**Background**

We supply steering and throttle equipment to a large manufacturer of radio-controlled cars. Its touring and pan cars have low bodies and need a digital position servo: a small motor unit that turns an arm to the angle set by the receiver. Supply is renewed in yearly talks, so bought hardware should be in catalogue sizes with more than one source. The maker is a precision workshop with moulding, machining, gear cutting, sheet metal and electronics assembly, and has suppliers for castings, heat treatment, rubber, springs and printed film.

**Goals**

- 0.8 N m stalled and 0.11 s per 60° running free, both at 6 V.
- A steady pull of 35 N (3.5 kg) on the steering link.
- Travel of 90° each way from neutral, with no damage if the arm is pushed past it by hand.
- Free play at the arm of no more than 0.5°.
- A blocked wheel must not burn out the motor.

**Constraints**

- 20,000 a year.
- The body drops, tilted if need be, into a chassis opening of 41 x 21 mm. It is held by four screws on 48 x 10 mm through the usual rubber grommets.
- The output axis stands 11 mm from the middle of the mounting pattern.
- At most 60 mm long over the mounting, 30 mm high to the top of the case, and 37 mm high with the arm and its screw.
- At most 50 g.
- The output has the 23-tooth, 5.8 mm servo spline, so that drivers can fit other arms. One arm is supplied.
- Supply of 4.8 to 6 V and command pulses of 1,000 to 2,000 µs come from the receiver's three 0.64 mm square pins at 2.54 mm pitch.
- Dust, wheel spray and up to 70 °C; no immersion.
- The car has its own spring link against kerb strikes. The servo need not hold its position without power.

# The design

**What 0.8 N m does to a small case**

At 6 V, 0.11 s per 60° is 545°/s, or 91 rpm. A coreless motor of 15 x 13 mm gives 23,700 rpm free and 4.1 mN m stalled, so the ratio must be about 261:1. At an assumed 75% efficiency, 4.1 mN m x 261 x 0.75 = 0.80 N m.

The arm has link holes at 6.75 and 7.75 mm. Stalled, the inner hole is the worse: 0.8 / 0.00675 = 119 N. Steady work takes a third of the stall torque, 0.27 N m, which pulls 0.27 / 0.00775 = 34.8 N at the outer hole.

**Standing the motor up**

The motor hangs upright under a deck at the end away from the output, and the gears lie above it. Laid flat, it would be 15 mm high where its length takes 13, and its first gear pair would have to turn a corner. Upright, all axes are parallel and one moulded deck can place them.

**Four stages in a 20 mm width**

Three equal stages would need 6.4:1 each. After a 13-tooth pinion of module 0.4, the last wheel would have 83 teeth and measure 33 mm. Four stages fit: 9:50, 11:46, 12:45 and 13:39, together 261:1.

The output axis is 8.25 mm from the inside of the end wall. A 42-tooth last wheel has a tip radius of 8.6 mm and would cut into that wall; 39 teeth give 8.0. The first three stages have module 0.3, since a 50-tooth wheel of module 0.4 would be 20.5 mm across in a room 18.2 mm wide. Pinions are shifted outward to limit undercut, and their wheels inward by as much, so the centres stay standard.

Gears 1 and 3 share a centre pin. Gear 2 turns almost over the motor's shaft, 0.3 mm off its axis. Its pin therefore stands on a small tower that bridges the motor pinion, and the gear is shaped like a hat to cover the tower. Wheels that overlap are 0.4 mm apart.

**Pins held at both ends**

At stall the output teeth push the centre pin sideways with 103 N, 4.5 mm above the deck's support, and gear 3's wheel adds 40 N at 7 mm. Held only in the deck, a 1.5 mm pin would bend at (103 x 4.5 + 40 x 7) / 0.33 = 2,250 MPa and fail. With its upper end in the top case the stress falls to about 700 MPa, which hardened bearing steel stands, as it yields only above 1,500 MPa. Brass seats in the top case spread the pin's load over the plastic and serve as thrust faces.

**Gear materials**

The last two stages carry the load. Their pinions, gear 3's wheel and the output gear are 16MnCr5, case-hardened; flank pressures of 1,350 to 1,550 MPa at stall are an estimate still to be tested. Gear 1's pinion is 42CrMo4, hobbed from heat-treated bar, and runs on a brass wheel.

The first wheel carries only 4.1 / 1.35 = 3 N at its teeth but runs at 4,270 rpm, so it is moulded in acetal. It has 0.06 mm of backlash to leave room for swelling at 70 °C.

**An output shaft on a short base**

The output gear runs in two ball bearings, 6 x 10 x 2.5 above and 5 x 9 x 2.5 below, with centres 6.6 mm apart. A pull of 119 N at the arm's top face puts 119 x 13.95 / 6.6 = 251 N on the upper one, and the teeth can add 26 N. In a plain bush with a friction of 0.15 that pull alone would cost 0.15 x 251 x 3 mm = 0.11 N m, a seventh of the torque.

The lower bearing sits in a recess of the gear, on a hollow post of the deck. The potentiometer's shaft passes through the post and springs into a slot in the gear, so the controller reads the output itself. The post sees up to 215 N, 1.65 mm above its collar: 355 N mm / 10.2 mm³ = 35 MPa. A collar, three ribs and a deck thickened to 1.6 mm back it up. Whether the plastic bears this at 70 °C, with the notch at the collar, is to be tested.

A lug on the output gear meets two buttressed ribs in the top case at 95° each way, 5° past the controller's limit.

**Three mouldings that place every axis**

The case is PA6-GF30 in three mouldings. Milling the tower, post, ledges and ribs would take several set-ups for each of 20,000. The mounting tabs belong to the top case, and most walls have 0.6° of draft. Rims on the deck's round ends reach 2 mm into the top case, where six crush ribs centre them without play.

The moulds have to be tuned to the limits for pin holes, bearing seats and the motor's boss. With 0.035 mm of backlash, a centre distance may close by 0.035 / (2 tan 20°) = 0.048 mm, plus the play in the pins, before both flanks touch. I therefore don't tighten the teeth further.

The bores of gears 2 and 3 are reamed to 1.52 mm before hardening and held to ±0.01. They are gauged with their wheels pressed on, and lapped if under 1.51.

**Other processes**

The output gear is metal injection moulded, since a lathe can't form its spline, lug and slot; its teeth are hobbed, and its bearing seats ground after hardening. The other metal gears are turned and hobbed. The arm is moulded in acetal. The label and the foam pads are die-cut.

**Power, signal and spray**

One 1 mm board lies across the bottom, notched round the motor, and two foam pads press it against its ledges. It carries the controller, a bridge for the motor and current shunts. The stall current of 1.8 A is within the bought plug's 3 A. The controller is to cut the current to 0.6 A after 2 s of stall; that firmware is separate work.

The flat lead leaves low, under the board, through a rubber grommet. With the grommet the body is 41.7 mm long, so it has to tilt into the opening, lead first. Thin rubber rings lie in both case joints. A 6 x 0.7 mm ring, squeezed by 10%, seals the ground shaft.

**Putting it together**

The potentiometer is screwed under the deck. Gear 1 slides in sideways under the tower's roof, and the pins are pressed in. The motor enters from below, and two M1.6 screws from above draw it up. Gear 2, the output gear and gear 3 drop in, in that order, and the top case follows with its bearing, ring and seats. Board, grommet and cover close the bottom with four 2 x 20 screws; then come the label and the arm.

With the arm off, those four screws open the servo again. The motor's screws lie under gear 2, so changing a motor means lifting out gears 3 and 2 and unsoldering its wires.

**Check against the brief**

- Torque and speed: not shown. The 0.80 N m has no margin on the assumed efficiency, and the 0.11 s leaves out the drag of gears and shaft ring. Both are to be tested, and a shortfall calls for a stronger motor.
- Steady pull of 35 N: met at the inner holes, with 40 N; missed at the outer ones, with 34.8 N, so these must move in from 7.75 to 7.6 mm. How the motor bears its steady 0.6 A at 70 °C has yet to be measured.
- Travel: met, 90° each way, with stops at 95°. That the stops stand a push by hand is to be tested.
- Free play: missed. Teeth give 0.44°, pins and bearings 0.36°, together 0.8° by the sizes, and about 1° with the moulded seats in the middle of their limits. That is the price of gears that don't bind in moulded cases. It lies inside the position loop. Before release, either the buyer, who has yet to be asked, accepts the play with the seats at the loose end of their limits, which is more than 1° and must first be worked out, or the top and middle case become aluminium castings with bored seats and a machined joint in place of the crush ribs, so that teeth and pins can be fitted closer. The new play then has to be worked out and about 1 g saved, since the metal costs more and adds 6.6 cm³ x 1.34 g/cm³ = 9 g where 8 g are left. The model still has the moulded cases with their crush ribs.
- Blocked wheel: to be tested with the firmware.
- Volume: the moulds and gear cutting suit 20,000 a year, but the capacity to hob 7 x 20,000 = 140,000 gears has to be worked out, and a metal injection moulder found.
- Opening: met once in place, as the body is 40.5 x 20.2 mm. Tilting the grommet through leaves only tenths of a millimetre and depends on the chassis plate's thickness, so it is to be tested.
- Mounting: met. Holes of 4.5 mm on 48.5 x 9.7 mm are at most 0.25 mm off the pattern along each axis, which the grommets take up.
- Output axis: met, at 11 mm.
- Size: met, 54 mm long, 27 mm high, and 33.3 mm with the arm's screw.
- Mass: met by estimate, 42 g.
- Spline and receiver pins: met, with 23 teeth on 5.8 mm and three sockets for 0.64 mm pins at 2.54 mm.
- Supply range and command pulses: to be tested with the firmware.
- Dust, spray and 70 °C: to be tested.
- Catalogue hardware: met for bearings, pins and screws; still to be shown for the motor, the thin case rings, the shaft ring and the potentiometer's split shaft.

The weakest spots are the two output bearings. A stall loads them with 251 + 26 = 277 N and 215 N at the inner holes, and 244 N and 198 N at the outer ones, all over their static ratings of about 220 N and 170 N. Before release they must give way to stronger ones, with room made in the top case and the output gear. Steady work is a third of that, and kerb strikes are left to the car's spring link.

design.py (build123d, millimetres) builds the pieces and their assembly, and ends with product, the parts list, where each made piece names the folder of its shop programs. Part 1 of 2:

FILE: design.py
"""Low-profile digital servo for radio-controlled cars: 261:1, 0.8 N m and 0.11 s per 60 degrees at 6 V."""

import math
from collections import namedtuple

from build123d import *


# Case
CASE_L, CASE_W, CASE_R = 40.5, 20.2, 1
FACE_L, FACE_W, FACE_R, FACE_EDGE = 36, 19.3, 1.5, 0.5  # raised face
SHOULDER_EDGE = 0.25
WALL, ROOF = 1, 1.2
DRAFT = 0.6
COVER_Z, SEAM_Z, DECK_Z = 3, 14.4, 15.2  # lower joint, upper joint, top of the gear deck
TAB_Z, SHOULDER_Z, FACE_Z, BOSS_Z = 17, 23.8, 26, 27  # heights
BOSS_D, BOSS_TOP_D = 12.8, 11.6  # bearing boss under the horn
CEILING_R = 5.5  # corners of the room under the raised face
LIP_H, LIP_T, LIP_PLAY = 0.8, 0.9, 0.05  # spigots of both joints
RIM_H = 1.2  # the deck's round ends rise into the top case
CRUSH_D, CRUSH_GRIP, CRUSH_ANGLE = 0.8, 0.01, 75  # three crush ribs on each of them centre it without play
LEAD_IN, BLEND = 0.3, 0.4  # chamfers for assembly, inside corners
ROOM_L, ROOM_W = CASE_L - 2 * WALL, CASE_W - 2 * WALL
TAPER = 2 * (SEAM_Z - COVER_Z) * math.tan(math.radians(DRAFT))  # by which the case narrows down to the cover
DECK_UNDER, CEILING_Z = DECK_Z - ROOF, FACE_Z - ROOF

# Mounting tabs: standard servo pattern for rubber grommets
TAB_L, TAB_W, TAB_R = 54, 17.4, 1
TAB_T = 2.5
MOUNT_X, MOUNT_Y, MOUNT_D = 48.5, 9.7, 4.5
SCALLOP_R, SCALLOP_DEPTH = 3, 1

LABEL_L, LABEL_W, LABEL_R, LABEL_X = 13.7, 15.5, 0.5, -8.9
LABEL_T, LABEL_PLAY = 0.1, 0.1

# Case screws and seals
SCREW_X, SCREW_Y = 36.2, 16  # pattern
SCREW_D, SCREW_L, SCREW_SEAT_Z = 2, 20, 1.8
SCREW_CLEAR, SCREW_PILOT, SCREW_NOTCH = 2.25, 1.6, 4.1
CASE_CORD, GROOVE_W, GROOVE_DEPTH = 0.5, 0.65, 0.38  # against dust and spray; the halves close land on land
SHAFT_CORD, GLAND_D, GLAND_H = 0.7, 7.25, 0.8  # the shaft ring stands still in the top case, squeezed 10% on the greased, ground journal

# Gear train: greased involute teeth, each pinion shifted out as far as its wheel is shifted in; at the horn, the teeth's backlash gives 0.44 degrees, pins and bearings 0.36
Gear = namedtuple("Gear", "module teeth shift backlash round_root", defaults=(0.01, 0))
PRESSURE_ANGLE = 20
MOTOR_PINION, WHEEL_1 = Gear(0.3, 9, 0.4, 0), Gear(0.3, 50, -0.4, 0.06, 0.13)
PINION_1, WHEEL_2 = Gear(0.3, 11, 0.4), Gear(0.3, 46, -0.4, 0.035)
PINION_2, WHEEL_3 = Gear(0.3, 12, 0.4), Gear(0.3, 45, -0.4, 0.025)
PINION_3, OUTPUT_WHEEL = Gear(0.4, 13, 0.5), Gear(0.4, 39, -0.5, 0.03)


def tip_d(gear):
    return gear.module * (gear.teeth + 2 + 2 * gear.shift)


def root_d(gear):
    return gear.module * (gear.teeth - 2.5 + 2 * gear.shift)


def centres(pinion, wheel):
    return pinion.module * (pinion.teeth + wheel.teeth) / 2


OUTPUT_X = 11
CENTRE_X = OUTPUT_X - centres(PINION_3, OUTPUT_WHEEL)
END_X = CENTRE_X - centres(PINION_2, WHEEL_3)
MOTOR_X = CENTRE_X - centres(MOTOR_PINION, WHEEL_1)
TRAVEL, OVERTRAVEL = 90, 5  # the controller's limit each way from neutral, and from there to a stop
END_PLAY, FLOAT = 0.05, 0.1  # axial room under each gear, and over each stack
GEAR_GAP, CLEAR = 0.4, 0.3  # between wheels that overlap; between what turns and the case
WELL_DEPTH, THRUST_H = 0.4, 0.15  # gear 1 lies in a well in the deck, on a pad
WHEEL_1_W, WHEEL_2_W, WHEEL_3_W, OUTPUT_W = 1.2, 1.2, 1.7, 2.5
WELL_Z = DECK_Z - WELL_DEPTH
WHEEL_1_Z = WELL_Z + THRUST_H + END_PLAY
WHEEL_2_Z = WHEEL_1_Z + WHEEL_1_W + GEAR_GAP
OUTPUT_Z = WHEEL_2_Z + WHEEL_2_W + GEAR_GAP
WHEEL_3_Z = OUTPUT_Z + OUTPUT_W + GEAR_GAP
STACK_Z = WHEEL_3_Z + WHEEL_3_W  # top of gears 2 and 3
SEAT_Z = STACK_Z + FLOAT  # thrust faces of the pin seats
UPPER_Z = SEAT_Z + CLEAR  # underside of their bosses and of the upper bearing
PINION_1_H = OUTPUT_Z - END_PLAY - WHEEL_1_Z
PINION_3_H = WHEEL_3_Z - OUTPUT_Z
PINION_2_Z = WHEEL_3_Z - GEAR_GAP
PINION_2_H = STACK_Z - PINION_2_Z
HAT_D, HAT_BORE, HAT_CROWN = 8.6, 7, 1.5  # gear 2 covers the tower
HAT_H = PINION_2_Z - WHEEL_2_Z
SEAT_1_D, SEAT_2_D, SEAT_3_D = 3.7, 3, 4  # wheels on their pinions
PRESS, STEEL_GRIP = 0.03, 0.02  # interference in plastics and brass, and in ground steel
BEARING_GRIP, BEARING_SLIP = 0.006, 0.006  # both outer rings are pressed in, both inner rings are a push fit
MOTOR_PINION_H, MOTOR_PINION_Z = 1.7, WHEEL_1_Z - 0.2
GATES, GATE_CIRCLE, DIMPLE_D, DIMPLE_H = 3, 9, 2.4, 0.4  # the acetal wheel's gates lie in dimples, so that their stubs touch nothing
EDGE, BORE_LEAD = 0.1, 0.15  # broken edges of the turned pieces; mouths that go over a pin

# Pins, their seats and the tower
PIN_D, PIN_GRIP = 1.5, 0.015
PIN_PLAY, GEAR_PLAY = 0.01, 0.02  # in the seats; in the gears' reamed bores, which close a little under a pressed wheel
CENTRE_PIN_L, END_PIN_L = 11.8, 6.8
CENTRE_PIN_Z, END_PIN_Z = DECK_Z - 2.5, DECK_Z + 2.3
PIN_SEAT_D, PIN_SEAT_H, PIN_BOSS_D = 3, 1.9, 5
TOWER_D, TOWER_HEAD_D, TOWER_ROOF_Z = 6, 3.3, MOTOR_PINION_Z + MOTOR_PINION_H + CLEAR
TOWER_Z = PINION_2_Z - HAT_CROWN - END_PLAY
WINDOW_X = CENTRE_X - tip_d(WHEEL_1) / 2 - CLEAR  # from here on the tower is open for gear 1
LUG_R, LUG_H = 7, 2  # stop lug on the output gear
STOP_X, STOP_Y, STOP_RIB, BUTTRESS_L, BUTTRESS_W = 1.6, 5, 1.4, 3.4, 1.6  # its stops in the top case

# Output shaft and bearings
Bearing = namedtuple("Bearing", "bore outside width")
UPPER, LOWER = Bearing(6, 10, 2.5), Bearing(5, 9, 2.5)  # MR106 and MR95
LOWER_Z = WHEEL_2_Z
COLLAR_D, COLLAR_Z, DECK_BACKING = 9.4, LOWER_Z - GEAR_GAP, 0.4  # foot of the lower bearing's post, and the thicker deck under it
HUB_D, NECK_D, RELIEF_D, RELIEF_H = 10.6, 6.6, 8.1, 0.2
SHAFT_HOLE, UPPER_RELIEF_D = 6.2, 9
UPPER_FLOOR_Z = UPPER_Z + UPPER.width
NECK_Z = UPPER_Z - FLOAT
JOURNAL_D, JOURNAL_Z = UPPER.bore - BEARING_SLIP, UPPER_FLOOR_Z + GLAND_H + 0.2  # it runs on past the shaft ring
JOURNAL_LEAD, JOURNAL_ANGLE = 0.4, 20  # cone that leads the ring and the bearing on
SPLINE_TEETH, SPLINE_D, SPLINE_ROOT, SPLINE_L = 23, 5.8, 5.2, 3.6
SPLINE_LEAD = 0.4
SHAFT_TOP_Z = BOSS_Z + SPLINE_L
THREAD_D, THREAD_PITCH, THREAD_DEPTH, DRILL_DEPTH = 2.6, 0.45, 5.6, 8  # M2.6
TAP_DRILL = THREAD_D - THREAD_PITCH
SLOT_L, SLOT_W, SLOT_DEPTH = 4.4, 1.52, 2  # the potentiometer's split blade springs into it: no play, yet free to slide

# Limits under and over the size, for what carries the gear axes: both case moulds are tuned to them
HOLE_LIMITS = -0.02, 0.055  # holes for the pins, the pin seats and the motor's boss
POST_LIMITS, HOUSING_LIMITS = (-0.06, 0.015), (-0.03, 0.065)  # seats of the lower and the upper bearing
BORE_LIMITS = -0.01, 0.01  # hardened bores of gears 2 and 3

# Horn
HORN_D, HORN_HOLE, HORN_INNER, HORN_OUTER, HORN_ANGLE = 20.5, 1.5, 13.5, 15.5, 18
HORN_T, HORN_FLOOR, HORN_HUB_D, HORN_SOCKET, HORN_BORE = 2, 1.2, 8.8, 3.3, 2.8
HORN_GRIP = 0.02  # the socket is tighter than the spline, and is pushed on by thumb
HORN_SCREW_HEAD = 5.7
HORN_SCREW_L, HORN_SCREW_H = 6, 1.5
HORN_Z = SHAFT_TOP_Z - HORN_SOCKET
HORN_H = HORN_SOCKET + HORN_FLOOR

# Motor: coreless, 15 x 13
MOTOR_D, MOTOR_L, MOTOR_CAN_L, MOTOR_SHAFT_D = 15, 13, 11.8, 1
MOTOR_BOSS_D, MOTOR_BOSS_H, MOTOR_REAR_D = 4, 0.7, 5
MOTOR_PILOT_D = MOTOR_BOSS_D + 0.04  # the hole in the deck that sets the first mesh
MOTOR_SCREWS, MOTOR_THREAD, MOTOR_PITCH, MOTOR_SCREW_L = 11, 1.6, 0.35, 3
MOTOR_TAG_X, MOTOR_TAG_Y = 3.5, 4.8
POCKET_D, POCKET_Z, POCKET_WEB_X, MOTOR_RELIEF = 15.2, 8, 4, 0.25

# Potentiometer
POT_W, POT_H, POT_Z = 9.5, 4.2, DECK_UNDER - 0.6
POT_BUSH_D, POT_BUSH_H, POT_SHAFT_D, POT_BLADE = 4, 0.9, 3, 1.6
POT_SLIT_W, POT_SLIT_DEPTH = 0.6, 3
POT_EARS, POT_EAR_T, POT_POST_D, POT_PILOT = 13.6, 0.5, 3.4, 1.35
POT_PITCH, POT_TAG_X, POT_TAG_DROP = 2.5, -5.3, 1
POST_Z = POT_Z - POT_H + POT_EAR_T

# Board, pads and grommet
BOARD_T, BOARD_Z, BOARD_W, BOARD_END_X, BOARD_NOTCH_D = 1, 4.7, 17.5, 17.2, 15.8
BOARD_START_X = MOTOR_X + POCKET_WEB_X + ROOF + 0.15
BOARD_TOP = BOARD_Z + BOARD_T
LEDGE_X, LEDGE_ANGLE, LEDGE_PROUD = (0, 6.5), 42, 0.8
LEAD_PAD_X, LEAD_PAD_PITCH, MOTOR_PAD_X = 13.6, 2.2, 0.4
POWER_HOLE, SIGNAL_HOLE = 0.9, 0.6
PAD_D, PAD_T, PAD_X, PAD_Y = 4, 2, 13.1, 4.9  # foam on each side of the lead that holds the board on its ledges
PAD_Z, PAD_CORE = BOARD_Z - 0.7 * PAD_T, 2.4  # cored bosses in the cover squeeze it by 30%
WIRE_D = 1.2
LEAD_Z = BOARD_Z - WIRE_D / 2 - 0.05  # the lead leaves under the board, so low that the case tilts into a chassis opening of 41 x 21
NOTCH_W, NOTCH_Z, FLANGE, NOSE_L, GROMMET_IN_X = 5.6, 4.9, 0.5, 1.2, 17.4
NECK_SQUEEZE, LEAD_GRIP = 0.25, 0.2  # the grommet is larger than its notch and tighter than the lead

# Plug: three sockets at 2.54 for the receiver's 0.64 square pins
PLUG_L, PLUG_T, PLUG_AT, PLUG_ANGLE = 13.8, 2.5, (-14, 13.1), 6
PLUG_W, PLUG_PITCH, CONTACT_L, CONTACT_W = 7.9, 2.54, 12, 1.7

BELOW = Align.CENTER, Align.CENTER, Align.MAX
ABOVE = Align.CENTER, Align.CENTER, Align.MIN


def level(z):
    return Plane.XY.offset(z)


def polar(radius, angle):
    return radius * math.cos(angle), radius * math.sin(angle)


def teeth(gear):
    """Outline of an involute gear with a tooth on +x."""
    pressure = math.radians(PRESSURE_ANGLE)
    pitch = gear.module * gear.teeth / 2
    base, root, tip = pitch * math.cos(pressure), root_d(gear) / 2, tip_d(gear) / 2
    thick = gear.module * (math.pi / 2 + 2 * gear.shift * math.tan(pressure)) - gear.backlash

    def half(radius):
        roll = math.acos(min(base / radius, 1))
        return thick / (2 * pitch) + math.tan(pressure) - pressure - math.tan(roll) + roll

    foot = root + gear.round_root
    radii = [foot + (tip - foot) * k / 4 for k in range(5)]
    step = 2 * math.pi / gear.teeth
    with BuildLine() as tooth:
        Spline([polar(r, -half(r)) for r in radii])
        ThreePointArc(polar(tip, -half(tip)), (tip, 0), polar(tip, half(tip)))
        Spline([polar(r, half(r)) for r in reversed(radii)])
        ThreePointArc(polar(foot, half(foot)), polar(root, step / 2), polar(foot, step - half(foot)))
    with BuildSketch() as outline:
        with BuildLine():
            add([edge.rotate(Axis.Z, k * 360 / gear.teeth) for k in range(gear.teeth) for edge in tooth.edges()])
        make_face()
    return outline.sketch


def serration(grown=0):
    """Corners of the output spline, with a tooth on +x; grown is added to its radii, for the socket."""
    step, tip, root = 2 * math.pi / SPLINE_TEETH, SPLINE_D / 2 + grown, SPLINE_ROOT / 2 + grown
    return [polar(radius, (k + share) * step) for k in range(SPLINE_TEETH) for radius, share in ((root, -0.38), (tip, -0.1), (tip, 0.1), (root, 0.38))]


def tooth_lead(diameter, z, size, way=1):
    """Section of the chamfer on the ends of teeth at height z, which look up if way is 1."""
    corner = diameter / 2 + EDGE
    with BuildSketch(Plane.XZ) as section:
        Polygon((corner, z), (corner - size - EDGE, z), (corner, z - way * (size + EDGE)), align=None)
    return section.sketch


def room(z, grown=0):
    """Round-ended outline of the room in the case at height z, grown on each side."""
    with BuildSketch(level(z)) as outline:
        SlotOverall(ROOM_L + 2 * grown, ROOM_W + 2 * grown)
    return outline.sketch


def seal_groove(z, grown):
    with BuildSketch(level(z)) as outline:
        SlotOverall(ROOM_L + 2 * (grown + GROOVE_W), ROOM_W + 2 * (grown + GROOVE_W))
        SlotOverall(ROOM_L + 2 * grown, ROOM_W + 2 * grown, mode=Mode.SUBTRACT)
    return outline.sketch


def circles(z, diameter, *places):
    with BuildSketch(level(z)) as outline:
        with Locations(*places):
            Circle(diameter / 2)
    return outline.sketch


def rim(part, z, diameter):
    """The round edges of that diameter at height z."""
    return [e for e in part.edges().filter_by(GeomType.CIRCLE) if abs(e.arc_center.Z - z) < 1e-4 and abs(2 * e.radius - diameter) < 0.012]


SCREWS = [(sx * SCREW_X / 2, sy * SCREW_Y / 2) for sx in (-1, 1) for sy in (-1, 1)]
MOTOR_HOLES = [(MOTOR_X, side * MOTOR_SCREWS / 2) for side in (-1, 1)]
POT_POSTS = [(OUTPUT_X, side * POT_EARS / 2) for side in (-1, 1)]
PINS = [(CENTRE_X, 0), (END_X, 0)]
OUTPUT = (OUTPUT_X, 0)
PADS = [(PAD_X, side * PAD_Y) for side in (-1, 1)]
LEAD_PADS = [(LEAD_PAD_X, k * LEAD_PAD_PITCH) for k in (1, 0, -1)]  # ground, supply, signal
MOTOR_PADS = [(MOTOR_PAD_X, side * MOTOR_TAG_Y) for side in (1, -1)]
POT_PADS = [(OUTPUT_X + POT_TAG_X, k * POT_PITCH) for k in (1, 0, -1)]  # ground, wiper, 3.3 V
CRUSH_RIBS = [Vector(end * (ROOM_L - ROOM_W) / 2, 0) + end * Vector(polar((ROOM_W - CRUSH_D) / 2 + CRUSH_GRIP, math.radians(k * CRUSH_ANGLE))) for end in (-1, 1) for k in (-1, 0, 1)]


def make_top_case():
    with BuildPart() as case:
        with BuildSketch(level(TAB_Z)) as plan:
            RectangleRounded(CASE_L, CASE_W, CASE_R)
        extrude(plan.sketch, SHOULDER_Z - TAB_Z, taper=DRAFT)
        fillet(case.edges().group_by(Axis.Z)[-1], SHOULDER_EDGE)
        extrude(plan.sketch, TAB_Z - SEAM_Z, dir=(0, 0, -1))
        with BuildSketch(level(SHOULDER_Z)):  # raised face
            RectangleRounded(FACE_L, FACE_W, FACE_R)
        extrude(amount=FACE_Z - SHOULDER_Z, taper=DRAFT)
        fillet(case.edges().group_by(Axis.Z)[-1], FACE_EDGE)
        with Locations((OUTPUT_X, 0, FACE_Z)):  # bearing boss
            Cone(BOSS_D / 2, BOSS_TOP_D / 2, BOSS_Z - FACE_Z, align=ABOVE)
        fillet(case.edges().group_by(Axis.Z)[-1], FACE_EDGE)
        with BuildSketch(level(TAB_Z)) as tabs:
            RectangleRounded(TAB_L, TAB_W, TAB_R)
            with GridLocations(TAB_L + 2 * (SCALLOP_R - SCALLOP_DEPTH), 0, 2, 1):
                Circle(SCALLOP_R, mode=Mode.SUBTRACT)
            fillet([v for v in tabs.vertices() if abs(v.Y) < SCALLOP_R and abs(abs(v.X) - TAB_L / 2) < 1e-4], TAB_R / 2)
            with GridLocations(MOUNT_X, MOUNT_Y, 2, 2):
                Circle(MOUNT_D / 2, mode=Mode.SUBTRACT)
        extrude(amount=TAB_T)
        fillet([e for e in case.edges().filter_by(Axis.Y) if abs(e.center().Z - TAB_Z - TAB_T) < 1e-4 and abs(e.center().Y) < 1e-4], BLEND)
        with BuildSketch(level(FACE_Z)):  # recess for the label
            with Locations((LABEL_X, 0)):
                RectangleRounded(LABEL_L + 2 * LABEL_PLAY, LABEL_W + 2 * LABEL_PLAY, LABEL_R + LABEL_PLAY)
        extrude(amount=-LABEL_T, mode=Mode.SUBTRACT)

        # The gear room and all in it
        extrude(room(SEAM_Z), SHOULDER_Z - ROOF - SEAM_Z, taper=DRAFT, mode=Mode.SUBTRACT)
        chamfer(case.faces().sort_by(Axis.Z)[0].inner_wires()[0].edges(), EDGE)
        with BuildSketch(level(SHOULDER_Z - ROOF)):
            RectangleRounded(FACE_L - 2 * ROOF, FACE_W - 2 * WALL, CEILING_R)
        extrude(amount=FACE_Z - SHOULDER_Z, taper=DRAFT, mode=Mode.SUBTRACT)
        fillet(case.edges().filter_by_position(Axis.Z, CEILING_Z - 0.01, CEILING_Z + 0.01).filter_by(Plane.XY), BLEND)
        extrude(circles(SHOULDER_Z - ROOF, 2 * (LUG_R + CLEAR), OUTPUT), OUTPUT_Z + OUTPUT_W + LUG_H + CLEAR - SHOULDER_Z + ROOF, mode=Mode.SUBTRACT)  # way of the stop lug
        with BuildSketch(level(CEILING_Z)):  # bearing housing, pin bosses and the rib that ties them
            with Locations(OUTPUT):
                Circle(UPPER.outside / 2 + ROOF)
            with Locations(*PINS):
                Circle(PIN_BOSS_D / 2)
            with Locations(((END_X + OUTPUT_X) / 2, 0)):
                Rectangle(OUTPUT_X - END_X, WALL)
        extrude(amount=UPPER_Z - CEILING_Z)
        with BuildSketch(level(CEILING_Z)):  # stops: a rib to the wall, and a buttress behind it
            with Locations((OUTPUT_X - STOP_X, STOP_Y)):
                Rectangle(STOP_RIB, (ROOM_W + WALL / 2) / 2 - STOP_Y, align=(Align.MAX, Align.MIN))
                Rectangle(BUTTRESS_L, BUTTRESS_W, align=(Align.MAX, Align.MIN))
            mirror(about=Plane.XZ)
        extrude(amount=WHEEL_3_Z - CEILING_Z, taper=DRAFT)
        extrude(circles(UPPER_Z, UPPER.outside - PRESS, OUTPUT), UPPER.width, mode=Mode.SUBTRACT)
        extrude(circles(UPPER_FLOOR_Z, UPPER_RELIEF_D, OUTPUT), EDGE, mode=Mode.SUBTRACT)
        extrude(circles(UPPER_FLOOR_Z, GLAND_D, OUTPUT), GLAND_H, mode=Mode.SUBTRACT)  # gland of the shaft ring, which the bearing closes
        extrude(circles(UPPER_Z, SHAFT_HOLE, OUTPUT), BOSS_Z - UPPER_Z, mode=Mode.SUBTRACT)
        extrude(circles(SEAT_Z, PIN_SEAT_D - PRESS, *PINS), PIN_SEAT_H, mode=Mode.SUBTRACT)
        with Locations((OUTPUT_X, 0, UPPER_Z)):
            Cone(UPPER.outside / 2 + 0.2, UPPER.outside / 2 - 0.1, LEAD_IN, align=ABOVE, mode=Mode.SUBTRACT)
        chamfer(rim(case, UPPER_Z, PIN_SEAT_D - PRESS), 0.2)
        chamfer(rim(case, UPPER_FLOOR_Z + EDGE, GLAND_D), 0.12)
        extrude(circles(SEAM_Z, SCREW_PILOT, *SCREWS), SHOULDER_Z - ROOF - SEAM_Z, mode=Mode.SUBTRACT)
        chamfer(rim(case, SEAM_Z, SCREW_PILOT), LEAD_IN)
    return case.part


def make_middle_case():
    with BuildPart() as hollow:
        extrude(room(COVER_Z, -TAPER / 2), DECK_UNDER - COVER_Z, taper=DRAFT)
        chamfer(hollow.edges().group_by(Axis.Z)[-1], ROOF)
    with BuildPart() as spigot:  # the deck, with a rim round each end; the sides stay open for gear 1
        extrude(room(SEAM_Z, -LIP_PLAY), DECK_Z + RIM_H - SEAM_Z)
        chamfer(spigot.edges().group_by(Axis.Z)[-1], LEAD_IN)
        extrude(room(DECK_Z, -LIP_PLAY - LIP_T), RIM_H, mode=Mode.SUBTRACT)
        with Locations((0, 0, DECK_Z)):
            Box(ROOM_L - ROOM_W - WALL, CASE_W, RIM_H, align=ABOVE, mode=Mode.SUBTRACT)
    with BuildPart() as case:
        with BuildSketch(level(SEAM_Z)):
            RectangleRounded(CASE_L, CASE_W, CASE_R)
        extrude(amount=COVER_Z - SEAM_Z, taper=DRAFT)
        add(spigot.part)
        extrude(seal_groove(SEAM_Z, -LIP_PLAY), -GROOVE_DEPTH, mode=Mode.SUBTRACT)
        crush_z = DECK_Z + RIM_H - 2 * LEAD_IN
        extrude(circles(crush_z, CRUSH_D, *CRUSH_RIBS), SEAM_Z - GROOVE_DEPTH - crush_z)
        extrude(circles(crush_z, CRUSH_D, *CRUSH_RIBS), LEAD_IN, taper=20)
        add(hollow.part, mode=Mode.SUBTRACT)

        # Under the deck: its backing, motor pocket, pin boss, potentiometer seat and posts, board ledges
        with BuildSketch(level(DECK_UNDER)):
            add(room(0))
            with Locations((MOTOR_X + POCKET_WEB_X + ROOF / 2, 0)):
                Rectangle(CASE_L, CASE_W, align=(Align.MAX, Align.CENTER), mode=Mode.SUBTRACT)
            with Locations((MOTOR_X, 0)):
                Circle((POCKET_D + ROOF) / 2, mode=Mode.SUBTRACT)
        extrude(amount=-DECK_BACKING)
        with BuildSketch(level(DECK_UNDER)):
            with Locations((MOTOR_X, 0)):
                Circle(POCKET_D / 2 + ROOF)
            with Locations((MOTOR_X + POCKET_WEB_X, 0)):
                Rectangle(ROOF, ROOM_W + WALL / 2, align=(Align.MIN, Align.CENTER))
                Rectangle(MOTOR_D, CASE_W, align=(Align.MAX, Align.CENTER), mode=Mode.SUBTRACT)
            with Locations((MOTOR_X, 0)):
                Circle(POCKET_D / 2, mode=Mode.SUBTRACT)
        extrude(amount=POCKET_Z - DECK_UNDER, taper=DRAFT)
        with BuildSketch(level(DECK_UNDER)):
            with Locations((CENTRE_X + ROOF / 4, 0)):
                Circle(PIN_D / 2 + ROOF / 2)
        extrude(amount=CENTRE_PIN_Z - ROOF - DECK_UNDER)
        with BuildSketch(level(DECK_UNDER)):  # ribs that stop the board lengthwise
            with Locations(*[(BOARD_START_X - 0.1 - WALL / 2, side * (ROOM_W - WALL) / 2) for side in (-1, 1)]):
                Rectangle(WALL, 1.5 * WALL)
        extrude(amount=BOARD_Z + 0.1 - DECK_UNDER, taper=DRAFT)
        with BuildSketch(level(DECK_UNDER)):
            with Locations(*[(x, side * (ROOM_W - LEDGE_PROUD) / 2) for x in LEDGE_X for side in (-1, 1)]):
                Rectangle(ROOF, LEDGE_PROUD + WALL / 2)
            with Locations(((ROOM_L - ROOM_W) / 2, 0)):
                with PolarLocations((ROOM_W - LEDGE_PROUD) / 2, 2, -LEDGE_ANGLE, 4 * LEDGE_ANGLE):
                    Rectangle(LEDGE_PROUD + WALL / 2, ROOF)
        extrude(amount=BOARD_TOP - DECK_UNDER, taper=DRAFT)
        extrude(circles(DECK_UNDER, COLLAR_D, OUTPUT), POT_Z - DECK_UNDER)
        with BuildSketch(level(DECK_UNDER)):
            with Locations(*POT_POSTS):
                Circle(POT_POST_D / 2)
            with Locations(*[(x, math.copysign((ROOM_W + POT_EARS + WALL / 2) / 4, y)) for x, y in POT_POSTS]):
                Rectangle(POT_POST_D - WALL, (ROOM_W - POT_EARS + WALL / 2) / 2)
        extrude(amount=POST_Z - DECK_UNDER, taper=DRAFT)

        # On the deck: gear 1's well and thrust pad; the tower over the motor pinion, open toward gear 1; post of the lower bearing
        extrude(circles(DECK_Z, tip_d(WHEEL_1) + 2 * CLEAR, (CENTRE_X, 0)), -WELL_DEPTH, mode=Mode.SUBTRACT)
        extrude(circles(WELL_Z, PIN_D + 2 * WALL, (CENTRE_X, 0)), THRUST_H)
        with BuildSketch(level(DECK_Z)):
            with Locations((MOTOR_X, 0)):
                Circle(TOWER_D / 2)
            with Locations((WINDOW_X, 0)):
                Rectangle(TOWER_D, TOWER_D, align=(Align.MIN, Align.CENTER), mode=Mode.SUBTRACT)
        extrude(amount=TOWER_ROOF_Z + WALL - DECK_Z)
        extrude(circles(TOWER_ROOF_Z, TOWER_HEAD_D, (END_X, 0)), TOWER_Z - TOWER_ROOF_Z)
        extrude(circles(WELL_Z, LOWER.bore - BEARING_SLIP, OUTPUT), LOWER_Z + LOWER.width - EDGE - WELL_Z)
        chamfer(rim(case, LOWER_Z + LOWER.width - EDGE, LOWER.bore - BEARING_SLIP), 0.2)
        for diameter, top in ((COLLAR_D, COLLAR_Z), (LOWER.bore + 0.8, LOWER_Z - END_PLAY)):  # its collar and the inner ring's shoulder, cut back to let gear 1 pass
            with BuildSketch(level(WELL_Z)):
                with Locations(OUTPUT):
                    Circle(diameter / 2)
                with Locations((OUTPUT_X - LOWER.bore / 2 + 1.5 * EDGE, 0)):
                    Rectangle(COLLAR_D, COLLAR_D, align=(Align.MAX, Align.CENTER), mode=Mode.SUBTRACT)
            extrude(amount=top - WELL_Z)
        with BuildSketch(level(DECK_Z)):  # three ribs from the collar to the rim
            with Locations(OUTPUT):
                Rectangle(ROOF, ROOM_W - LIP_T)
                Rectangle((ROOM_L - LIP_T) / 2 - OUTPUT_X, ROOF, align=(Align.MIN, Align.CENTER))
        extrude(amount=COLLAR_Z - DECK_Z)

        # Holes
        extrude(circles(DECK_UNDER, MOTOR_PILOT_D, (MOTOR_X, 0)), TOWER_ROOF_Z - DECK_UNDER, mode=Mode.SUBTRACT)
        extrude(circles(DECK_UNDER, MOTOR_THREAD + 0.2, *MOTOR_HOLES), ROOF, mode=Mode.SUBTRACT)
        extrude(circles(CENTRE_PIN_Z, PIN_D - PIN_GRIP, (CENTRE_X, 0)), WHEEL_1_Z - CENTRE_PIN_Z, mode=Mode.SUBTRACT)
        extrude(circles(END_PIN_Z, PIN_D - PIN_GRIP, (END_X, 0)), TOWER_Z - END_PIN_Z, mode=Mode.SUBTRACT)
        extrude(circles(POT_Z, POT_SHAFT_D + 0.2, OUTPUT), TOWER_Z - POT_Z, mode=Mode.SUBTRACT)
        extrude(circles(POT_Z, POT_BUSH_D + 0.1, OUTPUT), POT_BUSH_H + EDGE, mode=Mode.SUBTRACT)
        extrude(circles(POST_Z, POT_PILOT, *POT_POSTS), DECK_UNDER + ROOF / 4 - POST_Z, mode=Mode.SUBTRACT)
        extrude(circles(COVER_Z, SCREW_CLEAR + TAPER / 2, *SCREWS), SEAM_Z - COVER_Z, taper=DRAFT, mode=Mode.SUBTRACT)
        chamfer(rim(case, DECK_UNDER, MOTOR_PILOT_D) + rim(case, POT_Z, POT_BUSH_D + 0.1), LEAD_IN)
        chamfer(rim(case, WHEEL_1_Z - END_PLAY, PIN_D - PIN_GRIP) + rim(case, TOWER_Z, PIN_D - PIN_GRIP) + rim(case, POST_Z, POT_PILOT), 0.15)
        with BuildSketch(Plane.YZ.offset(GROMMET_IN_X)):  # notch for the grommet
            add(notch())
        extrude(amount=CASE_L / 2 - GROMMET_IN_X, mode=Mode.SUBTRACT)
    return case.part


def notch(grown=0):
    with BuildSketch() as outline:
        with Locations((0, COVER_Z)):
            Trapezoid(NOTCH_W + 2 * grown, NOTCH_Z + grown - COVER_Z, 88, align=(Align.CENTER, Align.MIN))
        fillet(outline.vertices().group_by(Axis.Y)[-1], FLANGE + grown)
    return outline.sketch


def lead_slot():
    """The grommet's passage, which follows the three wires of the flat lead."""
    with BuildSketch(Plane.YZ.offset(GROMMET_IN_X)) as outline:
        with Locations((0, LEAD_Z)):
            Rectangle(2 * WIRE_D, WIRE_D / 2)
            with GridLocations(WIRE_D, 0, 3, 1):
                Circle((WIRE_D - LEAD_GRIP) / 2)
    return outline.sketch


def make_bottom_cover():
    lip = -TAPER / 2 - LIP_PLAY
    with BuildPart() as cover:
        with BuildSketch(level(COVER_Z)):
            RectangleRounded(CASE_L - TAPER, CASE_W - TAPER, CASE_R - TAPER / 2)
        extrude(amount=-COVER_Z, taper=DRAFT)
        fillet(cover.edges().group_by(Axis.Z)[0], FACE_EDGE)
        extrude(room(COVER_Z, lip), LIP_H)
        chamfer(cover.edges().group_by(Axis.Z)[-1], 0.2)
        extrude(seal_groove(COVER_Z, lip), -GROOVE_DEPTH, mode=Mode.SUBTRACT)
        extrude(room(COVER_Z + LIP_H, lip - LIP_T), WALL - COVER_Z - LIP_H, taper=DRAFT, mode=Mode.SUBTRACT)
        fillet(cover.edges().filter_by_position(Axis.Z, WALL - 0.01, WALL + 0.01).filter_by(Plane.XY), BLEND)
        extrude(circles(WALL, MOTOR_REAR_D + 1, (MOTOR_X, 0)), -MOTOR_RELIEF, mode=Mode.SUBTRACT)
        extrude(circles(WALL, PAD_D, *PADS), PAD_Z - WALL)  # bosses under the pads
        extrude(circles(WALL, PAD_CORE, *PADS), PAD_Z - WALL, mode=Mode.SUBTRACT)
        with Locations((CASE_L / 2, 0, COVER_Z)):  # the lip gives way to the grommet
            Box(2 * (CASE_L / 2 - GROMMET_IN_X + WALL), NOTCH_W + 2 * FLANGE + 0.4, LIP_H, align=ABOVE, mode=Mode.SUBTRACT)
        with BuildSketch():  # open corners for the screw heads
            for x, y in SCREWS:
                with Locations((x + math.copysign(SCREW_NOTCH / 2, x), y + math.copysign(SCREW_NOTCH / 2, y))):
                    RectangleRounded(2 * SCREW_NOTCH, 2 * SCREW_NOTCH, SCREW_NOTCH / 2)
        extrude(amount=SCREW_SEAT_Z, mode=Mode.SUBTRACT)
        extrude(circles(0, SCREW_CLEAR, *SCREWS), COVER_Z, mode=Mode.SUBTRACT)
    return cover.part


def make_horn():
    with BuildPart() as horn:
        with Locations((0, 0, HORN_H)):
            Cylinder(HORN_D / 2, HORN_T, align=BELOW)
        fillet(horn.edges().group_by(Axis.Z)[-1], LEAD_IN)
        extrude(circles(HORN_H - HORN_T, HORN_HUB_D, (0, 0)), HORN_T - HORN_H, taper=1)  # hub
        fillet(rim(horn, HORN_H - HORN_T, HORN_HUB_D), FACE_EDGE)
        with BuildSketch():  # spline socket
            Polygon(*serration(-HORN_GRIP / 2), align=None, rotation=-HORN_ANGLE)
        extrude(amount=HORN_SOCKET, mode=Mode.SUBTRACT)
        Cone(SPLINE_D / 2 + 0.1, SPLINE_ROOT / 2 - 0.1, 0.5, align=ABOVE, mode=Mode.SUBTRACT)
        with Locations(level(HORN_H)):
            Hole(HORN_BORE / 2)
            with PolarLocations(HORN_INNER / 2, 4):
                Hole(HORN_HOLE / 2)
            with PolarLocations(HORN_OUTER / 2, 4, 45):
                Hole(HORN_HOLE / 2)
    return horn.part


def make_label():
    with BuildPart() as label:
        with BuildSketch():
            RectangleRounded(LABEL_L, LABEL_W, LABEL_R)
        extrude(amount=LABEL_T)
    return label.part


def make_output_gear():
    with BuildPart() as gear:
        extrude(circles(LOWER_Z, HUB_D, (0, 0)), OUTPUT_Z - LOWER_Z)
        with BuildSketch(level(OUTPUT_Z)):
            add(teeth(OUTPUT_WHEEL))
        extrude(amount=OUTPUT_W)
        extrude(circles(OUTPUT_Z + OUTPUT_W, NECK_D, (0, 0)), NECK_Z - OUTPUT_Z - OUTPUT_W)
        with BuildSketch(level(OUTPUT_Z + OUTPUT_W)):  # stop lug, tapered so that it lands flat on its stops
            Trapezoid(2 * STOP_X / math.cos(math.radians(OVERTRAVEL)), LUG_R, 90 - OVERTRAVEL, rotation=-90, align=(Align.CENTER, Align.MIN))
            Circle(LUG_R, mode=Mode.INTERSECT)
        extrude(amount=LUG_H)
        extrude(circles(NECK_Z, JOURNAL_D, (0, 0)), JOURNAL_Z - NECK_Z)
        extrude(circles(JOURNAL_Z, JOURNAL_D, (0, 0)), JOURNAL_LEAD, taper=JOURNAL_ANGLE)
        with BuildSketch(level(JOURNAL_Z)):
            Polygon(*serration(), align=None)
        extrude(amount=SHAFT_TOP_Z - JOURNAL_Z)
        revolve(tooth_lead(SPLINE_D, SHAFT_TOP_Z, SPLINE_LEAD), Axis.Z, mode=Mode.SUBTRACT)
        extrude(circles(LOWER_Z, LOWER.outside - BEARING_GRIP, (0, 0)), LOWER.width, mode=Mode.SUBTRACT)
        extrude(circles(LOWER_Z + LOWER.width, RELIEF_D, (0, 0)), RELIEF_H, mode=Mode.SUBTRACT)
        chamfer(rim(gear, LOWER_Z, LOWER.outside - BEARING_GRIP), LEAD_IN)
        with BuildSketch(level(LOWER_Z + LOWER.width + RELIEF_H)):
            SlotOverall(SLOT_L, SLOT_W)
        extrude(amount=SLOT_DEPTH, mode=Mode.SUBTRACT)
        mouth = gear.faces().filter_by(Plane.XY).filter_by_position(Axis.Z, LOWER_Z + LOWER.width + EDGE, LOWER_Z + LOWER.width + 2 * RELIEF_H)[0]
        chamfer(mouth.inner_wires()[0].edges(), LEAD_IN)
        extrude(circles(SHAFT_TOP_Z, THREAD_D, (0, 0)), -THREAD_DEPTH, mode=Mode.SUBTRACT)
        extrude(circles(SHAFT_TOP_Z, TAP_DRILL, (0, 0)), -DRILL_DEPTH, mode=Mode.SUBTRACT)
    return gear.part


def make_gear_3_pinion():
    with BuildPart() as pinion:
        extrude(teeth(PINION_3), PINION_3_H)
        extrude(circles(PINION_3_H, SEAT_3_D + STEEL_GRIP, (0, 0)), WHEEL_3_W)
        chamfer(pinion.edges().group_by(Axis.Z)[-1], 2 * EDGE)
        revolve(tooth_lead(tip_d(PINION_3), 0, 2 * EDGE, -1), Axis.Z, mode=Mode.SUBTRACT)
        Hole((PIN_D + GEAR_PLAY) / 2)
        chamfer(rim(pinion, 0, PIN_D + GEAR_PLAY), BORE_LEAD)
    return pinion.part


def make_gear_3_wheel():
    with BuildPart() as wheel:
        extrude(teeth(WHEEL_3), WHEEL_3_W)
        Hole(SEAT_3_D / 2)
    return wheel.part


def make_gear_2_pinion():
    with BuildPart() as pinion:
        extrude(teeth(PINION_2), PINION_2_H)
        Cylinder((SEAT_2_D + PRESS) / 2, HAT_CROWN, align=BELOW)
        chamfer(pinion.edges().group_by(Axis.Z)[0], 2 * EDGE)
        revolve(tooth_lead(tip_d(PINION_2), PINION_2_H, 2 * EDGE), Axis.Z, mode=Mode.SUBTRACT)
        Hole((PIN_D + GEAR_PLAY) / 2)
        chamfer(rim(pinion, -HAT_CROWN, PIN_D + GEAR_PLAY), BORE_LEAD)
    return pinion.part


def make_gear_2_wheel():
    with BuildPart() as wheel:
        extrude(teeth(WHEEL_2), WHEEL_2_W)
        Cylinder(HAT_D / 2, HAT_H, align=ABOVE)
        chamfer(wheel.edges().group_by(Axis.Z)[-1], LEAD_IN)
        Cylinder(HAT_BORE / 2, HAT_H - HAT_CROWN, align=ABOVE, mode=Mode.SUBTRACT)
        Hole(SEAT_2_D / 2)
    return wheel.part


def make_gear_1_pinion():
    with BuildPart() as pinion:
        extrude(teeth(PINION_1), PINION_1_H)
        with BuildSketch():  # the teeth are turned down to a spline for the wheel
            Circle(tip_d(PINION_1))
            Circle(SEAT_1_D / 2, mode=Mode.SUBTRACT)
        extrude(amount=WHEEL_1_W, mode=Mode.SUBTRACT)
        Hole((PIN_D + GEAR_PLAY) / 2)
    return pinion.part


def make_gear_1_wheel():
    with BuildPart() as wheel:
        extrude(teeth(WHEEL_1), WHEEL_1_W)
        with BuildSketch():  # splined hole
            add(teeth(PINION_1._replace(backlash=PINION_1.backlash + PRESS)))
            Circle((SEAT_1_D - PRESS) / 2, mode=Mode.INTERSECT)
            Circle(root_d(PINION_1) / 2 + EDGE)
        extrude(amount=WHEEL_1_W, mode=Mode.SUBTRACT)
        with Locations(level(WHEEL_1_W)):
            with PolarLocations(GATE_CIRCLE / 2, GATES):
                Cone(DIMPLE_D / 2 - DIMPLE_H, DIMPLE_D / 2, DIMPLE_H, align=BELOW, mode=Mode.SUBTRACT)
    return wheel.part


def make_motor_pinion():
    with BuildPart() as pinion:
        extrude(teeth(MOTOR_PINION), MOTOR_PINION_H)
        Hole((MOTOR_SHAFT_D - PIN_GRIP) / 2)
    return pinion.part


def make_pin_seat():  # knurled outside
    with BuildPart() as seat:
        Cylinder(PIN_SEAT_D / 2, PIN_SEAT_H, align=ABOVE)
        chamfer(seat.edges().group_by(Axis.Z)[-1], 2 * EDGE)
        Hole((PIN_D + PIN_PLAY) / 2)
        chamfer(rim(seat, 0, PIN_D + PIN_PLAY), 2 * EDGE)
    return seat.part


def make_grommet():
    wall_x = (CASE_L - TAPER) / 2 + 0.1
    flange_w, flange_h = NOTCH_W + 2 * FLANGE, NOTCH_Z + FLANGE - COVER_Z
    with BuildPart() as grommet:
        with BuildSketch(level(COVER_Z)):  # inner flange, which follows the round end of the room
            add(room(0, -TAPER))
            with Locations((GROMMET_IN_X, 0)):
                Rectangle(CASE_W, flange_w, align=(Align.MIN, Align.CENTER), mode=Mode.INTERSECT)
        extrude(amount=flange_h)
        with BuildSketch(Plane.YZ.offset(GROMMET_IN_X)):
            add(notch(NECK_SQUEEZE))
        extrude(amount=wall_x - GROMMET_IN_X)
        for x, smaller in ((wall_x, 0), (wall_x + NOSE_L, FLANGE)):  # nose
            with BuildSketch(Plane.YZ.offset(x)):
                with Locations((0, COVER_Z)):
                    RectangleRounded(flange_w - 2 * smaller, flange_h - smaller, FLANGE, align=(Align.CENTER, Align.MIN))
        loft()
        extrude(lead_slot(), wall_x + NOSE_L - GROMMET_IN_X, mode=Mode.SUBTRACT)
    return grommet.part


def make_pad():
    with BuildPart() as pad:
        Cylinder(PAD_D / 2, PAD_T, align=ABOVE)
    return pad.part


def board_outline():
    with BuildSketch() as outline:
        SlotOverall(ROOM_L - ROOM_W + BOARD_W, BOARD_W)
        with Locations((BOARD_START_X, 0)):
            Rectangle(BOARD_END_X - BOARD_START_X, CASE_W, align=(Align.MIN, Align.CENTER), mode=Mode.INTERSECT)
        with Locations((MOTOR_X, 0)):
            Circle(BOARD_NOTCH_D / 2, mode=Mode.SUBTRACT)
    return outline.sketch


def make_board():
    with BuildPart() as board:
        extrude(board_outline(), BOARD_T)
        with Locations(*LEAD_PADS, *MOTOR_PADS):
            Hole(POWER_HOLE / 2)
        with Locations(*POT_PADS):
            Hole(SIGNAL_HOLE / 2)
    return board.part


# Bought parts


def make_motor():
    with BuildPart() as motor:
        Cylinder(MOTOR_D / 2, MOTOR_CAN_L - 1, align=BELOW)
        fillet(motor.edges().group_by(Axis.Z)[-1], 0.6)
        Cylinder(MOTOR_D / 2 - 0.3, MOTOR_CAN_L, align=BELOW)  # brush cap
        Cylinder(MOTOR_REAR_D / 2, MOTOR_L, align=BELOW)
        Cylinder(MOTOR_BOSS_D / 2, MOTOR_BOSS_H, align=ABOVE)
        with Locations(*[(MOTOR_TAG_X, side * MOTOR_TAG_Y, -MOTOR_CAN_L) for side in (-1, 1)]):
            Box(0.3, 1.4, 1, align=BELOW)  # solder tags
        extrude(circles(MOTOR_BOSS_H, MOTOR_SHAFT_D + 0.04, (0, 0)), -MOTOR_L, mode=Mode.SUBTRACT)
        extrude(circles(0, MOTOR_THREAD, *[(0, y) for _, y in MOTOR_HOLES]), -2.5, mode=Mode.SUBTRACT)
    return motor.part


def make_motor_shaft():
    with BuildPart() as shaft:
        extrude(circles(MOTOR_PINION_Z + MOTOR_PINION_H - DECK_UNDER, MOTOR_SHAFT_D, (0, 0)), -(MOTOR_L + 1.9))
        chamfer(shaft.edges().group_by(Axis.Z)[-1], EDGE)
    return shaft.part


def make_potentiometer():
    with BuildPart() as pot:
        Box(POT_W, POT_W, POT_H, align=BELOW)
        fillet(pot.edges().filter_by(Axis.Z), 1)
        Cylinder(POT_BUSH_D / 2, POT_BUSH_H, align=ABOVE)
        with BuildSketch(level(-POT_H)):  # back plate with two ears
            SlotCenterToCenter(POT_EARS, POT_POST_D, rotation=90)
            with GridLocations(0, POT_EARS, 1, 2):
                Circle(0.95, mode=Mode.SUBTRACT)
        extrude(amount=POT_EAR_T)
        with Locations(*[(POT_TAG_X, k * POT_PITCH, 1.5 - POT_H) for k in (-1, 0, 1)]):  # solder tags
            Box(0.3, 0.8, 1.5 + POT_TAG_DROP, align=BELOW)
            Box(-2 * POT_TAG_X - POT_W + 0.2, 0.8, 0.3, align=(Align.MIN, Align.CENTER, Align.MAX))
        extrude(circles(POT_BUSH_H, POT_SHAFT_D + 0.06, (0, 0)), -POT_H, mode=Mode.SUBTRACT)
    return pot.part


def make_potentiometer_shaft():
    top = LOWER_Z + LOWER.width + SLOT_DEPTH - POT_Z
    with BuildPart() as shaft:
        extrude(circles(top, POT_SHAFT_D, (0, 0)), POT_BUSH_H - POT_H + END_PLAY - top)
        chamfer(shaft.edges().group_by(Axis.Z)[-1], LEAD_IN)
        with Locations(*[(0, side * (POT_BLADE + POT_SHAFT_D) / 2, top) for side in (-1, 1)]):
            Box(POT_SHAFT_D, POT_SHAFT_D, SLOT_DEPTH, align=BELOW, mode=Mode.SUBTRACT)
        chamfer(shaft.edges().group_by(Axis.Z)[-1].filter_by(Axis.X), BORE_LEAD)
        with Locations((0, 0, top)):  # the slit makes two springy prongs of the blade
            Box(2 * POT_SHAFT_D, POT_SLIT_W, POT_SLIT_DEPTH, align=BELOW, mode=Mode.SUBTRACT)
    return shaft.part


def bearing_ring(size, outer):
    pitch, ball = (size.bore + size.outside) / 2, (size.outside - size.bore) * 0.28
    small, large = (pitch + 0.6 * ball, size.outside) if outer else (size.bore, pitch - 0.6 * ball)
    with BuildPart() as ring:
        with BuildSketch(Plane.XZ) as section:
            with Locations(((small + large) / 4, size.width / 2)):
                Rectangle((large - small) / 2, size.width)
            chamfer(section.vertices().group_by(Axis.X)[-1 if outer else 0], EDGE)
            with Locations((pitch / 2, size.width / 2)):
                Circle(0.52 * ball, mode=Mode.SUBTRACT)
        revolve(axis=Axis.Z)
    return ring.part


def bearing_balls(size):
    pitch, ball = (size.bore + size.outside) / 2, (size.outside - size.bore) * 0.28
    with BuildPart() as balls:
        with BuildSketch(Plane.XZ):  # cage
            with Locations((pitch / 2, size.width / 2 + 0.3 * ball)):
                Rectangle(0.35 * ball, 0.8 * ball)
        revolve(axis=Axis.Z)
        with Locations((0, 0, size.width / 2)):
            with PolarLocations(pitch / 2, 11):
                Sphere(ball / 2)
    return balls.part


def make_upper_bearing_outer():
    return bearing_ring(UPPER, True)


def make_upper_bearing_inner():
    return bearing_ring(UPPER, False)


def make_upper_bearing_balls():
    return bearing_balls(UPPER)


def make_lower_bearing_outer():
    return bearing_ring(LOWER, True)


def make_lower_bearing_inner():
    return bearing_ring(LOWER, False)


def make_lower_bearing_balls():
    return bearing_balls(LOWER)


def pin(length):
    with BuildPart() as part:
        Cylinder(PIN_D / 2, length, align=ABOVE)
        chamfer(part.edges().filter_by(GeomType.CIRCLE), 0.15)
    return part.part


def make_centre_pin():
    return pin(CENTRE_PIN_L)


def make_end_pin():
    return pin(END_PIN_L)


def screw(d, length, head_d, head_h, point=0, skirt=0.42):
    """Screw with a cross recess; point is the length of a tapping screw's tip, skirt the straight share of the head's height."""
    tip_r, tip_l = (0.1 * d, point) if point else (0.38 * d, 0.12 * d)
    with BuildPart() as part:
        with BuildSketch(Plane.XZ):
            with BuildLine():
                Polyline((0.28 * head_d, head_h), (0, head_h), (0, -length), (tip_r, -length), (d / 2, tip_l - length), (d / 2, 0), (head_d / 2, 0), (head_d / 2, skirt * head_h))
                RadiusArc((head_d / 2, skirt * head_h), (0.28 * head_d, head_h), -0.4 * head_d)
            make_face()
        revolve(axis=Axis.Z)
        for plane in (Plane.XZ, Plane.YZ):
            with BuildSketch(plane):
                Polygon((-0.28 * head_d, head_h), (-0.08 * head_d, 0.3 * head_h), (0.08 * head_d, 0.3 * head_h), (0.28 * head_d, head_h), align=None)
            extrude(amount=0.06 * head_d, both=True, mode=Mode.SUBTRACT)
        with BuildSketch(level(head_h)):
            RegularPolygon(0.22 * head_d, 4)
        extrude(amount=-0.6 * head_h, taper=18, mode=Mode.SUBTRACT)
    return part.part


def make_horn_screw():
    return screw(THREAD_D, HORN_SCREW_L, HORN_SCREW_HEAD, HORN_SCREW_H, skirt=0.2)


def make_case_screw():
    return screw(SCREW_D, SCREW_L, 3.8, 1.66, point=1.6)


def make_motor_screw():
    return screw(MOTOR_THREAD, MOTOR_SCREW_L, 2.8, 0.8)


def make_potentiometer_screw():
    return screw(1.7, 4.5, 3.2, 1.41, point=1.36)


def case_ring(grown):
    """An O-ring as it lies, stretched round a spigot."""
    with BuildPart() as ring:
        with BuildSketch(Plane.YZ):
            with Locations((ROOM_W / 2 + grown + CASE_CORD / 2, 0)):
                Circle(CASE_CORD / 2)
        sweep(path=room(0, grown + CASE_CORD / 2).wire())
    return ring.part


def make_upper_case_ring():
    return case_ring(-LIP_PLAY)


def make_lower_case_ring():
    return case_ring(-LIP_PLAY - TAPER / 2)


def make_shaft_ring():
    with BuildPart() as ring:
        Torus((UPPER.bore + SHAFT_CORD) / 2, SHAFT_CORD / 2)
    return ring.part


SOCKETS = [PLUG_W / 2 + k * PLUG_PITCH for k in (1, 0, -1)]  # ground, supply, signal


def make_plug():
    with BuildPart() as plug:
        Box(PLUG_L, PLUG_T, PLUG_W, align=(Align.MIN, Align.CENTER, Align.MIN))
        chamfer(plug.edges().filter_by(Axis.X).group_by(Axis.Y)[-1], 0.35)  # keys the plug in the receiver
        with Locations((1.8, -PLUG_T / 2, 0)):  # finger ridge
            Box(1.2, 0.5, PLUG_W, align=ABOVE)
        with Locations(*[(0, 0, z) for z in SOCKETS]):  # contact chambers and pin holes
            Box(PLUG_L - 0.8, CONTACT_W, CONTACT_W, align=(Align.MIN, Align.CENTER, Align.CENTER), mode=Mode.SUBTRACT)
            Box(PLUG_L, 0.9, 0.9, align=(Align.MIN, Align.CENTER, Align.CENTER), mode=Mode.SUBTRACT)
        with Locations(*[(PLUG_L - 5, -PLUG_T / 2, z) for z in SOCKETS]):  # latch windows
            Box(2.5, 1, 1.2, mode=Mode.SUBTRACT)
    return plug.part

def make_contact():
    with BuildPart() as contact:
        Box(CONTACT_L, CONTACT_W, CONTACT_W, align=(Align.MIN, Align.CENTER, Align.CENTER))
        Cylinder(WIRE_D / 2 + 0.03, 8, rotation=(0, 90, 0), mode=Mode.SUBTRACT)  # crimp barrel
        with Locations((CONTACT_L, 0, 0)):  # socket
            Box(12, 0.64, 0.64, mode=Mode.SUBTRACT)
    return contact.part


LEAD = [
    (GROMMET_IN_X - 0.4, 0, LEAD_Z, 0), (22, 0, LEAD_Z, 0), (25, -0.9, 4, 45), (27.9, -3.5, 3.9, 90), (28.1, -7.1, 3.8, 90), (25.3, -9.3, 3.7, 90),
    (21.2, -10, 3.5, 90), (14.4, -13, 3.1, 90), (3.5, -14.6, 2.3, 90), (-4.2, -15, 1.9, 90), (-10, -14.3, 1.9, 90), (-15, -13, 1.9, 90),
    (-20, -10.3, 1.9, 90), (-23, -5.6, 1.9, 90), (-24.2, -0.8, 1.9, 90), (-23.9, 5, 1.9, 90), (-22.2, 9.2, 1.9, 90), (-18.8, 12.6, 1.9, 90),
    (-12.4, 15.3, 1.9, 90), (-5, 16.3, 1.9, 90), (3, 15.9, 3.2, 90), (14.2, 13.6, 7.2, 90), (20.3, 10.8, 9.3, 90), (23, 6, 10, 90),
    (24.4, -0.2, 10, 90), (23.5, -6.2, 10, 90), (19.8, -11.2, 9.7, 90), (14.4, -13.3, 9.2, 90), (3.3, -14.9, 8, 90), (-8.1, -15.4, 7, 90),
    (-15.7, -14.3, 6.5, 90), (-20.9, -10.8, 6.2, 90), (-23.5, -4.3, 6, 90), (-23.8, 2.8, 6, 90), (-21.8, 8.6, 5.8, 90),
]
PLUG = Location((*PLUG_AT, 0), (0, 0, PLUG_ANGLE))


def lead_wire(k):
    """One wire of the lead, from its pad to its contact: k is 1 for ground, 0 for supply, -1 for signal."""
    middle = [Vector(p[:3]) for p in LEAD]
    end, way = (PLUG * Pos(1, 0, PLUG_W / 2 + k * PLUG_PITCH)).position, Vector(polar(1, math.radians(PLUG_ANGLE)))
    ways = [Vector(1, 0, 0)] * 2 + [((c - b).normalized() + (b - a).normalized()).normalized() for a, b, c in zip(middle[1:], middle[2:], [*middle[3:], end - way * 4])]
    through = [["case", [LEAD_PAD_X, k * LEAD_PAD_PITCH, LEAD_Z], [1, 0, 0]]]
    for at, along, (*_, twist) in zip(middle, ways, LEAD):
        flat, up = polar(k * WIRE_D, math.radians(twist))
        through.append(["case", list(at + Vector(-along.Y, along.X) * flat + Vector(0, 0, up)), list(along)])
    return through + [["case", list(end - way * 1.5), list(way)], ["case", list(end + way * 2), list(way)]]


def motor_wire(side):
    y, z = side * MOTOR_TAG_Y, DECK_UNDER - MOTOR_CAN_L - 0.55
    return [["case", [MOTOR_X + MOTOR_TAG_X, y, z], [1, 0, 0]], ["case", [MOTOR_PAD_X - BOARD_Z + z, y, z], [1, 0, 0]], ["case", [MOTOR_PAD_X, y, BOARD_Z], [0, 0, 1]]]


def pot_wire(k):
    """A wire of the potentiometer, with a loop that lets the board come out for soldering."""
    x, y, z = OUTPUT_X + POT_TAG_X, k * POT_PITCH, POT_Z - POT_H
    return [["case", [x, y, z + 0.8], [-0.7, 0, 0.7]], ["case", [x - 2.2, y, z + 2.2], [-1, 0, 0]], ["case", [x - 4.1, y, z + 0.6], [0, 0, -1]],
            ["case", [x - 2.1, y, z - 1.1], [1, 0, -0.1]], ["case", [x, y, BOARD_TOP], [0, 0, -1]]]


if __name__ == "__main__":
    case_screw, motor_screw, pot_screw = make_case_screw(), make_motor_screw(), make_potentiometer_screw()
    pin_seat, pad, contact = make_pin_seat(), make_pad(), make_contact()
    assembly = Compound(children=[
        Location() * make_middle_case(),  # Middle case-1
        Location() * make_top_case(),  # Top case-1
        Location() * make_bottom_cover(),  # Bottom cover-1
        *[Location((x, y, SCREW_SEAT_Z), (180, 0, 0)) * case_screw for x, y in SCREWS],  # Case screw
        Location((LABEL_X, 0, FACE_Z - LABEL_T)) * make_label(),  # Label-1
        Location((0, 0, SEAM_Z - GROOVE_DEPTH / 2)) * make_upper_case_ring(),  # Upper case ring-1
        Location((0, 0, COVER_Z - GROOVE_DEPTH / 2)) * make_lower_case_ring(),  # Lower case ring-1
        Location((MOTOR_X, 0, DECK_UNDER)) * make_motor(),  # Motor-1
        Location((MOTOR_X, 0, DECK_UNDER)) * make_motor_shaft(),  # Motor shaft-1
        *[Location((x, y, DECK_Z)) * motor_screw for x, y in MOTOR_HOLES],  # Motor screw
        Location((MOTOR_X, 0, MOTOR_PINION_Z), (0, 0, 180)) * make_motor_pinion(),  # Motor pinion-1
        Location((CENTRE_X, 0, CENTRE_PIN_Z)) * make_centre_pin(),  # Centre pin-1
        Location((END_X, 0, END_PIN_Z)) * make_end_pin(),  # End pin-1
        *[Location((x, y, SEAT_Z)) * pin_seat for x, y in PINS],  # Pin seat
        Location((CENTRE_X, 0, WHEEL_1_Z)) * make_gear_1_wheel(),  # Gear 1 wheel-1
        Location((CENTRE_X, 0, WHEEL_1_Z)) * make_gear_1_pinion(),  # Gear 1 pinion-1
        Location((END_X, 0, WHEEL_2_Z)) * make_gear_2_wheel(),  # Gear 2 wheel-1
        Location((END_X, 0, PINION_2_Z)) * make_gear_2_pinion(),  # Gear 2 pinion-1
        Location((CENTRE_X, 0, WHEEL_3_Z)) * make_gear_3_wheel(),  # Gear 3 wheel-1
        Location((CENTRE_X, 0, OUTPUT_Z)) * make_gear_3_pinion(),  # Gear 3 pinion-1
        Location((OUTPUT_X, 0, 0)) * make_output_gear(),  # Output gear-1
        Location((OUTPUT_X, 0, LOWER_Z)) * make_lower_bearing_inner(),  # Lower bearing inner-1
        Location((OUTPUT_X, 0, LOWER_Z)) * make_lower_bearing_balls(),  # Lower bearing balls-1
        Location((OUTPUT_X, 0, LOWER_Z)) * make_lower_bearing_outer(),  # Lower bearing outer-1
        Location((OUTPUT_X, 0, UPPER_Z)) * make_upper_bearing_inner(),  # Upper bearing inner-1
        Location((OUTPUT_X, 0, UPPER_Z)) * make_upper_bearing_balls(),  # Upper bearing balls-1
        Location((OUTPUT_X, 0, UPPER_Z)) * make_upper_bearing_outer(),  # Upper bearing outer-1
        Location((OUTPUT_X, 0, UPPER_FLOOR_Z + GLAND_H - SHAFT_CORD / 2)) * make_shaft_ring(),  # Shaft ring-1
        Location((OUTPUT_X, 0, HORN_Z), (0, 0, HORN_ANGLE)) * make_horn(),  # Horn-1
        Location((OUTPUT_X, 0, HORN_Z + HORN_H), (0, 0, HORN_ANGLE)) * make_horn_screw(),  # Horn screw-1
        Location((OUTPUT_X, 0, POT_Z)) * make_potentiometer(),  # Potentiometer-1
        Location((OUTPUT_X, 0, POT_Z)) * make_potentiometer_shaft(),  # Potentiometer shaft-1
        *[Location((x, y, POT_Z - POT_H), (180, 0, 0)) * pot_screw for x, y in POT_POSTS],  # Potentiometer screw
        Location((0, 0, BOARD_Z)) * make_board(),  # Board-1
        *[Location((x, y, PAD_Z)) * pad for x, y in PADS],  # Pad
        Location() * make_grommet(),  # Grommet-1
        PLUG * make_plug(),  # Plug-1
        *[PLUG * Location((PLUG_L - 0.8 - CONTACT_L, 0, z)) * contact for z in SOCKETS],  # Contact
    ])

    UP, DOWN = [0, 0, 1], [0, 0, -1]
    MOTOR = "coreless DC motor 15 x 13, shaft 1, 6 V, 23700 rpm, 4.1 mN m and 1.8 A stalled"
    POT = "servo potentiometer 5k linear, 220 deg, plastic shaft 3 with a split blade"
    MR106, MR95 = "ball bearing MR106, open, 6 x 10 x 2.5", "ball bearing MR95, open, 5 x 9 x 2.5"
    SERVO_PLUG = "servo lead 22 AWG with 3-pin plug, 2.54 mm pitch, crimp contacts, 3 A"
    CASE = {"material": "PA6-GF30", "finish": "#303234 plastic"}
    RING = {"material": "rubber NBR", "finish": "black rubber"}
    RACE = {"material": "bearing steel", "finish": "ground steel"}
    HARD = {"material": "case-hardening steel 16MnCr5", "finish": "steel"}
    TOUGH = {"material": "alloy steel 42CrMo4", "finish": "steel"}
    BRASS = {"material": "brass C360", "finish": "brass"}

    link = math.radians(HORN_ANGLE + 45)  # an outer hole of the horn
    LINK_AT = [*(Vector(OUTPUT_X, 0, HORN_Z + HORN_H) + Vector(polar(HORN_OUTER / 2, link)))]
    LINK_WAY = [*polar(1, link + math.pi / 2), 0]

    def hinge(name, x):
        return {"name": name, "type": "hinge", "on": "case", "moves": name, "at": [x, 0, DECK_Z], "axis": UP}

    def mesh(follows, drive, pinion, wheel, *between):
        return {"follows": follows, "drive": drive, "ratio": -wheel.teeth / pinion.teeth, "between": between}

    def put(way, travel, *copies):
        return {"put": copies, "from": way, "travel": travel}

    def fit(x, z, diameter, limits):
        return {"at": [x, diameter / 2, z], "size": limits}

    def case_half(*fits):
        """Its datums are the face of the upper joint and the first two fits."""
        return {"datums": [[0, (CASE_W - WALL / 2) / 2, SEAM_Z], fits[0]["at"], fits[1]["at"]], "features": fits}
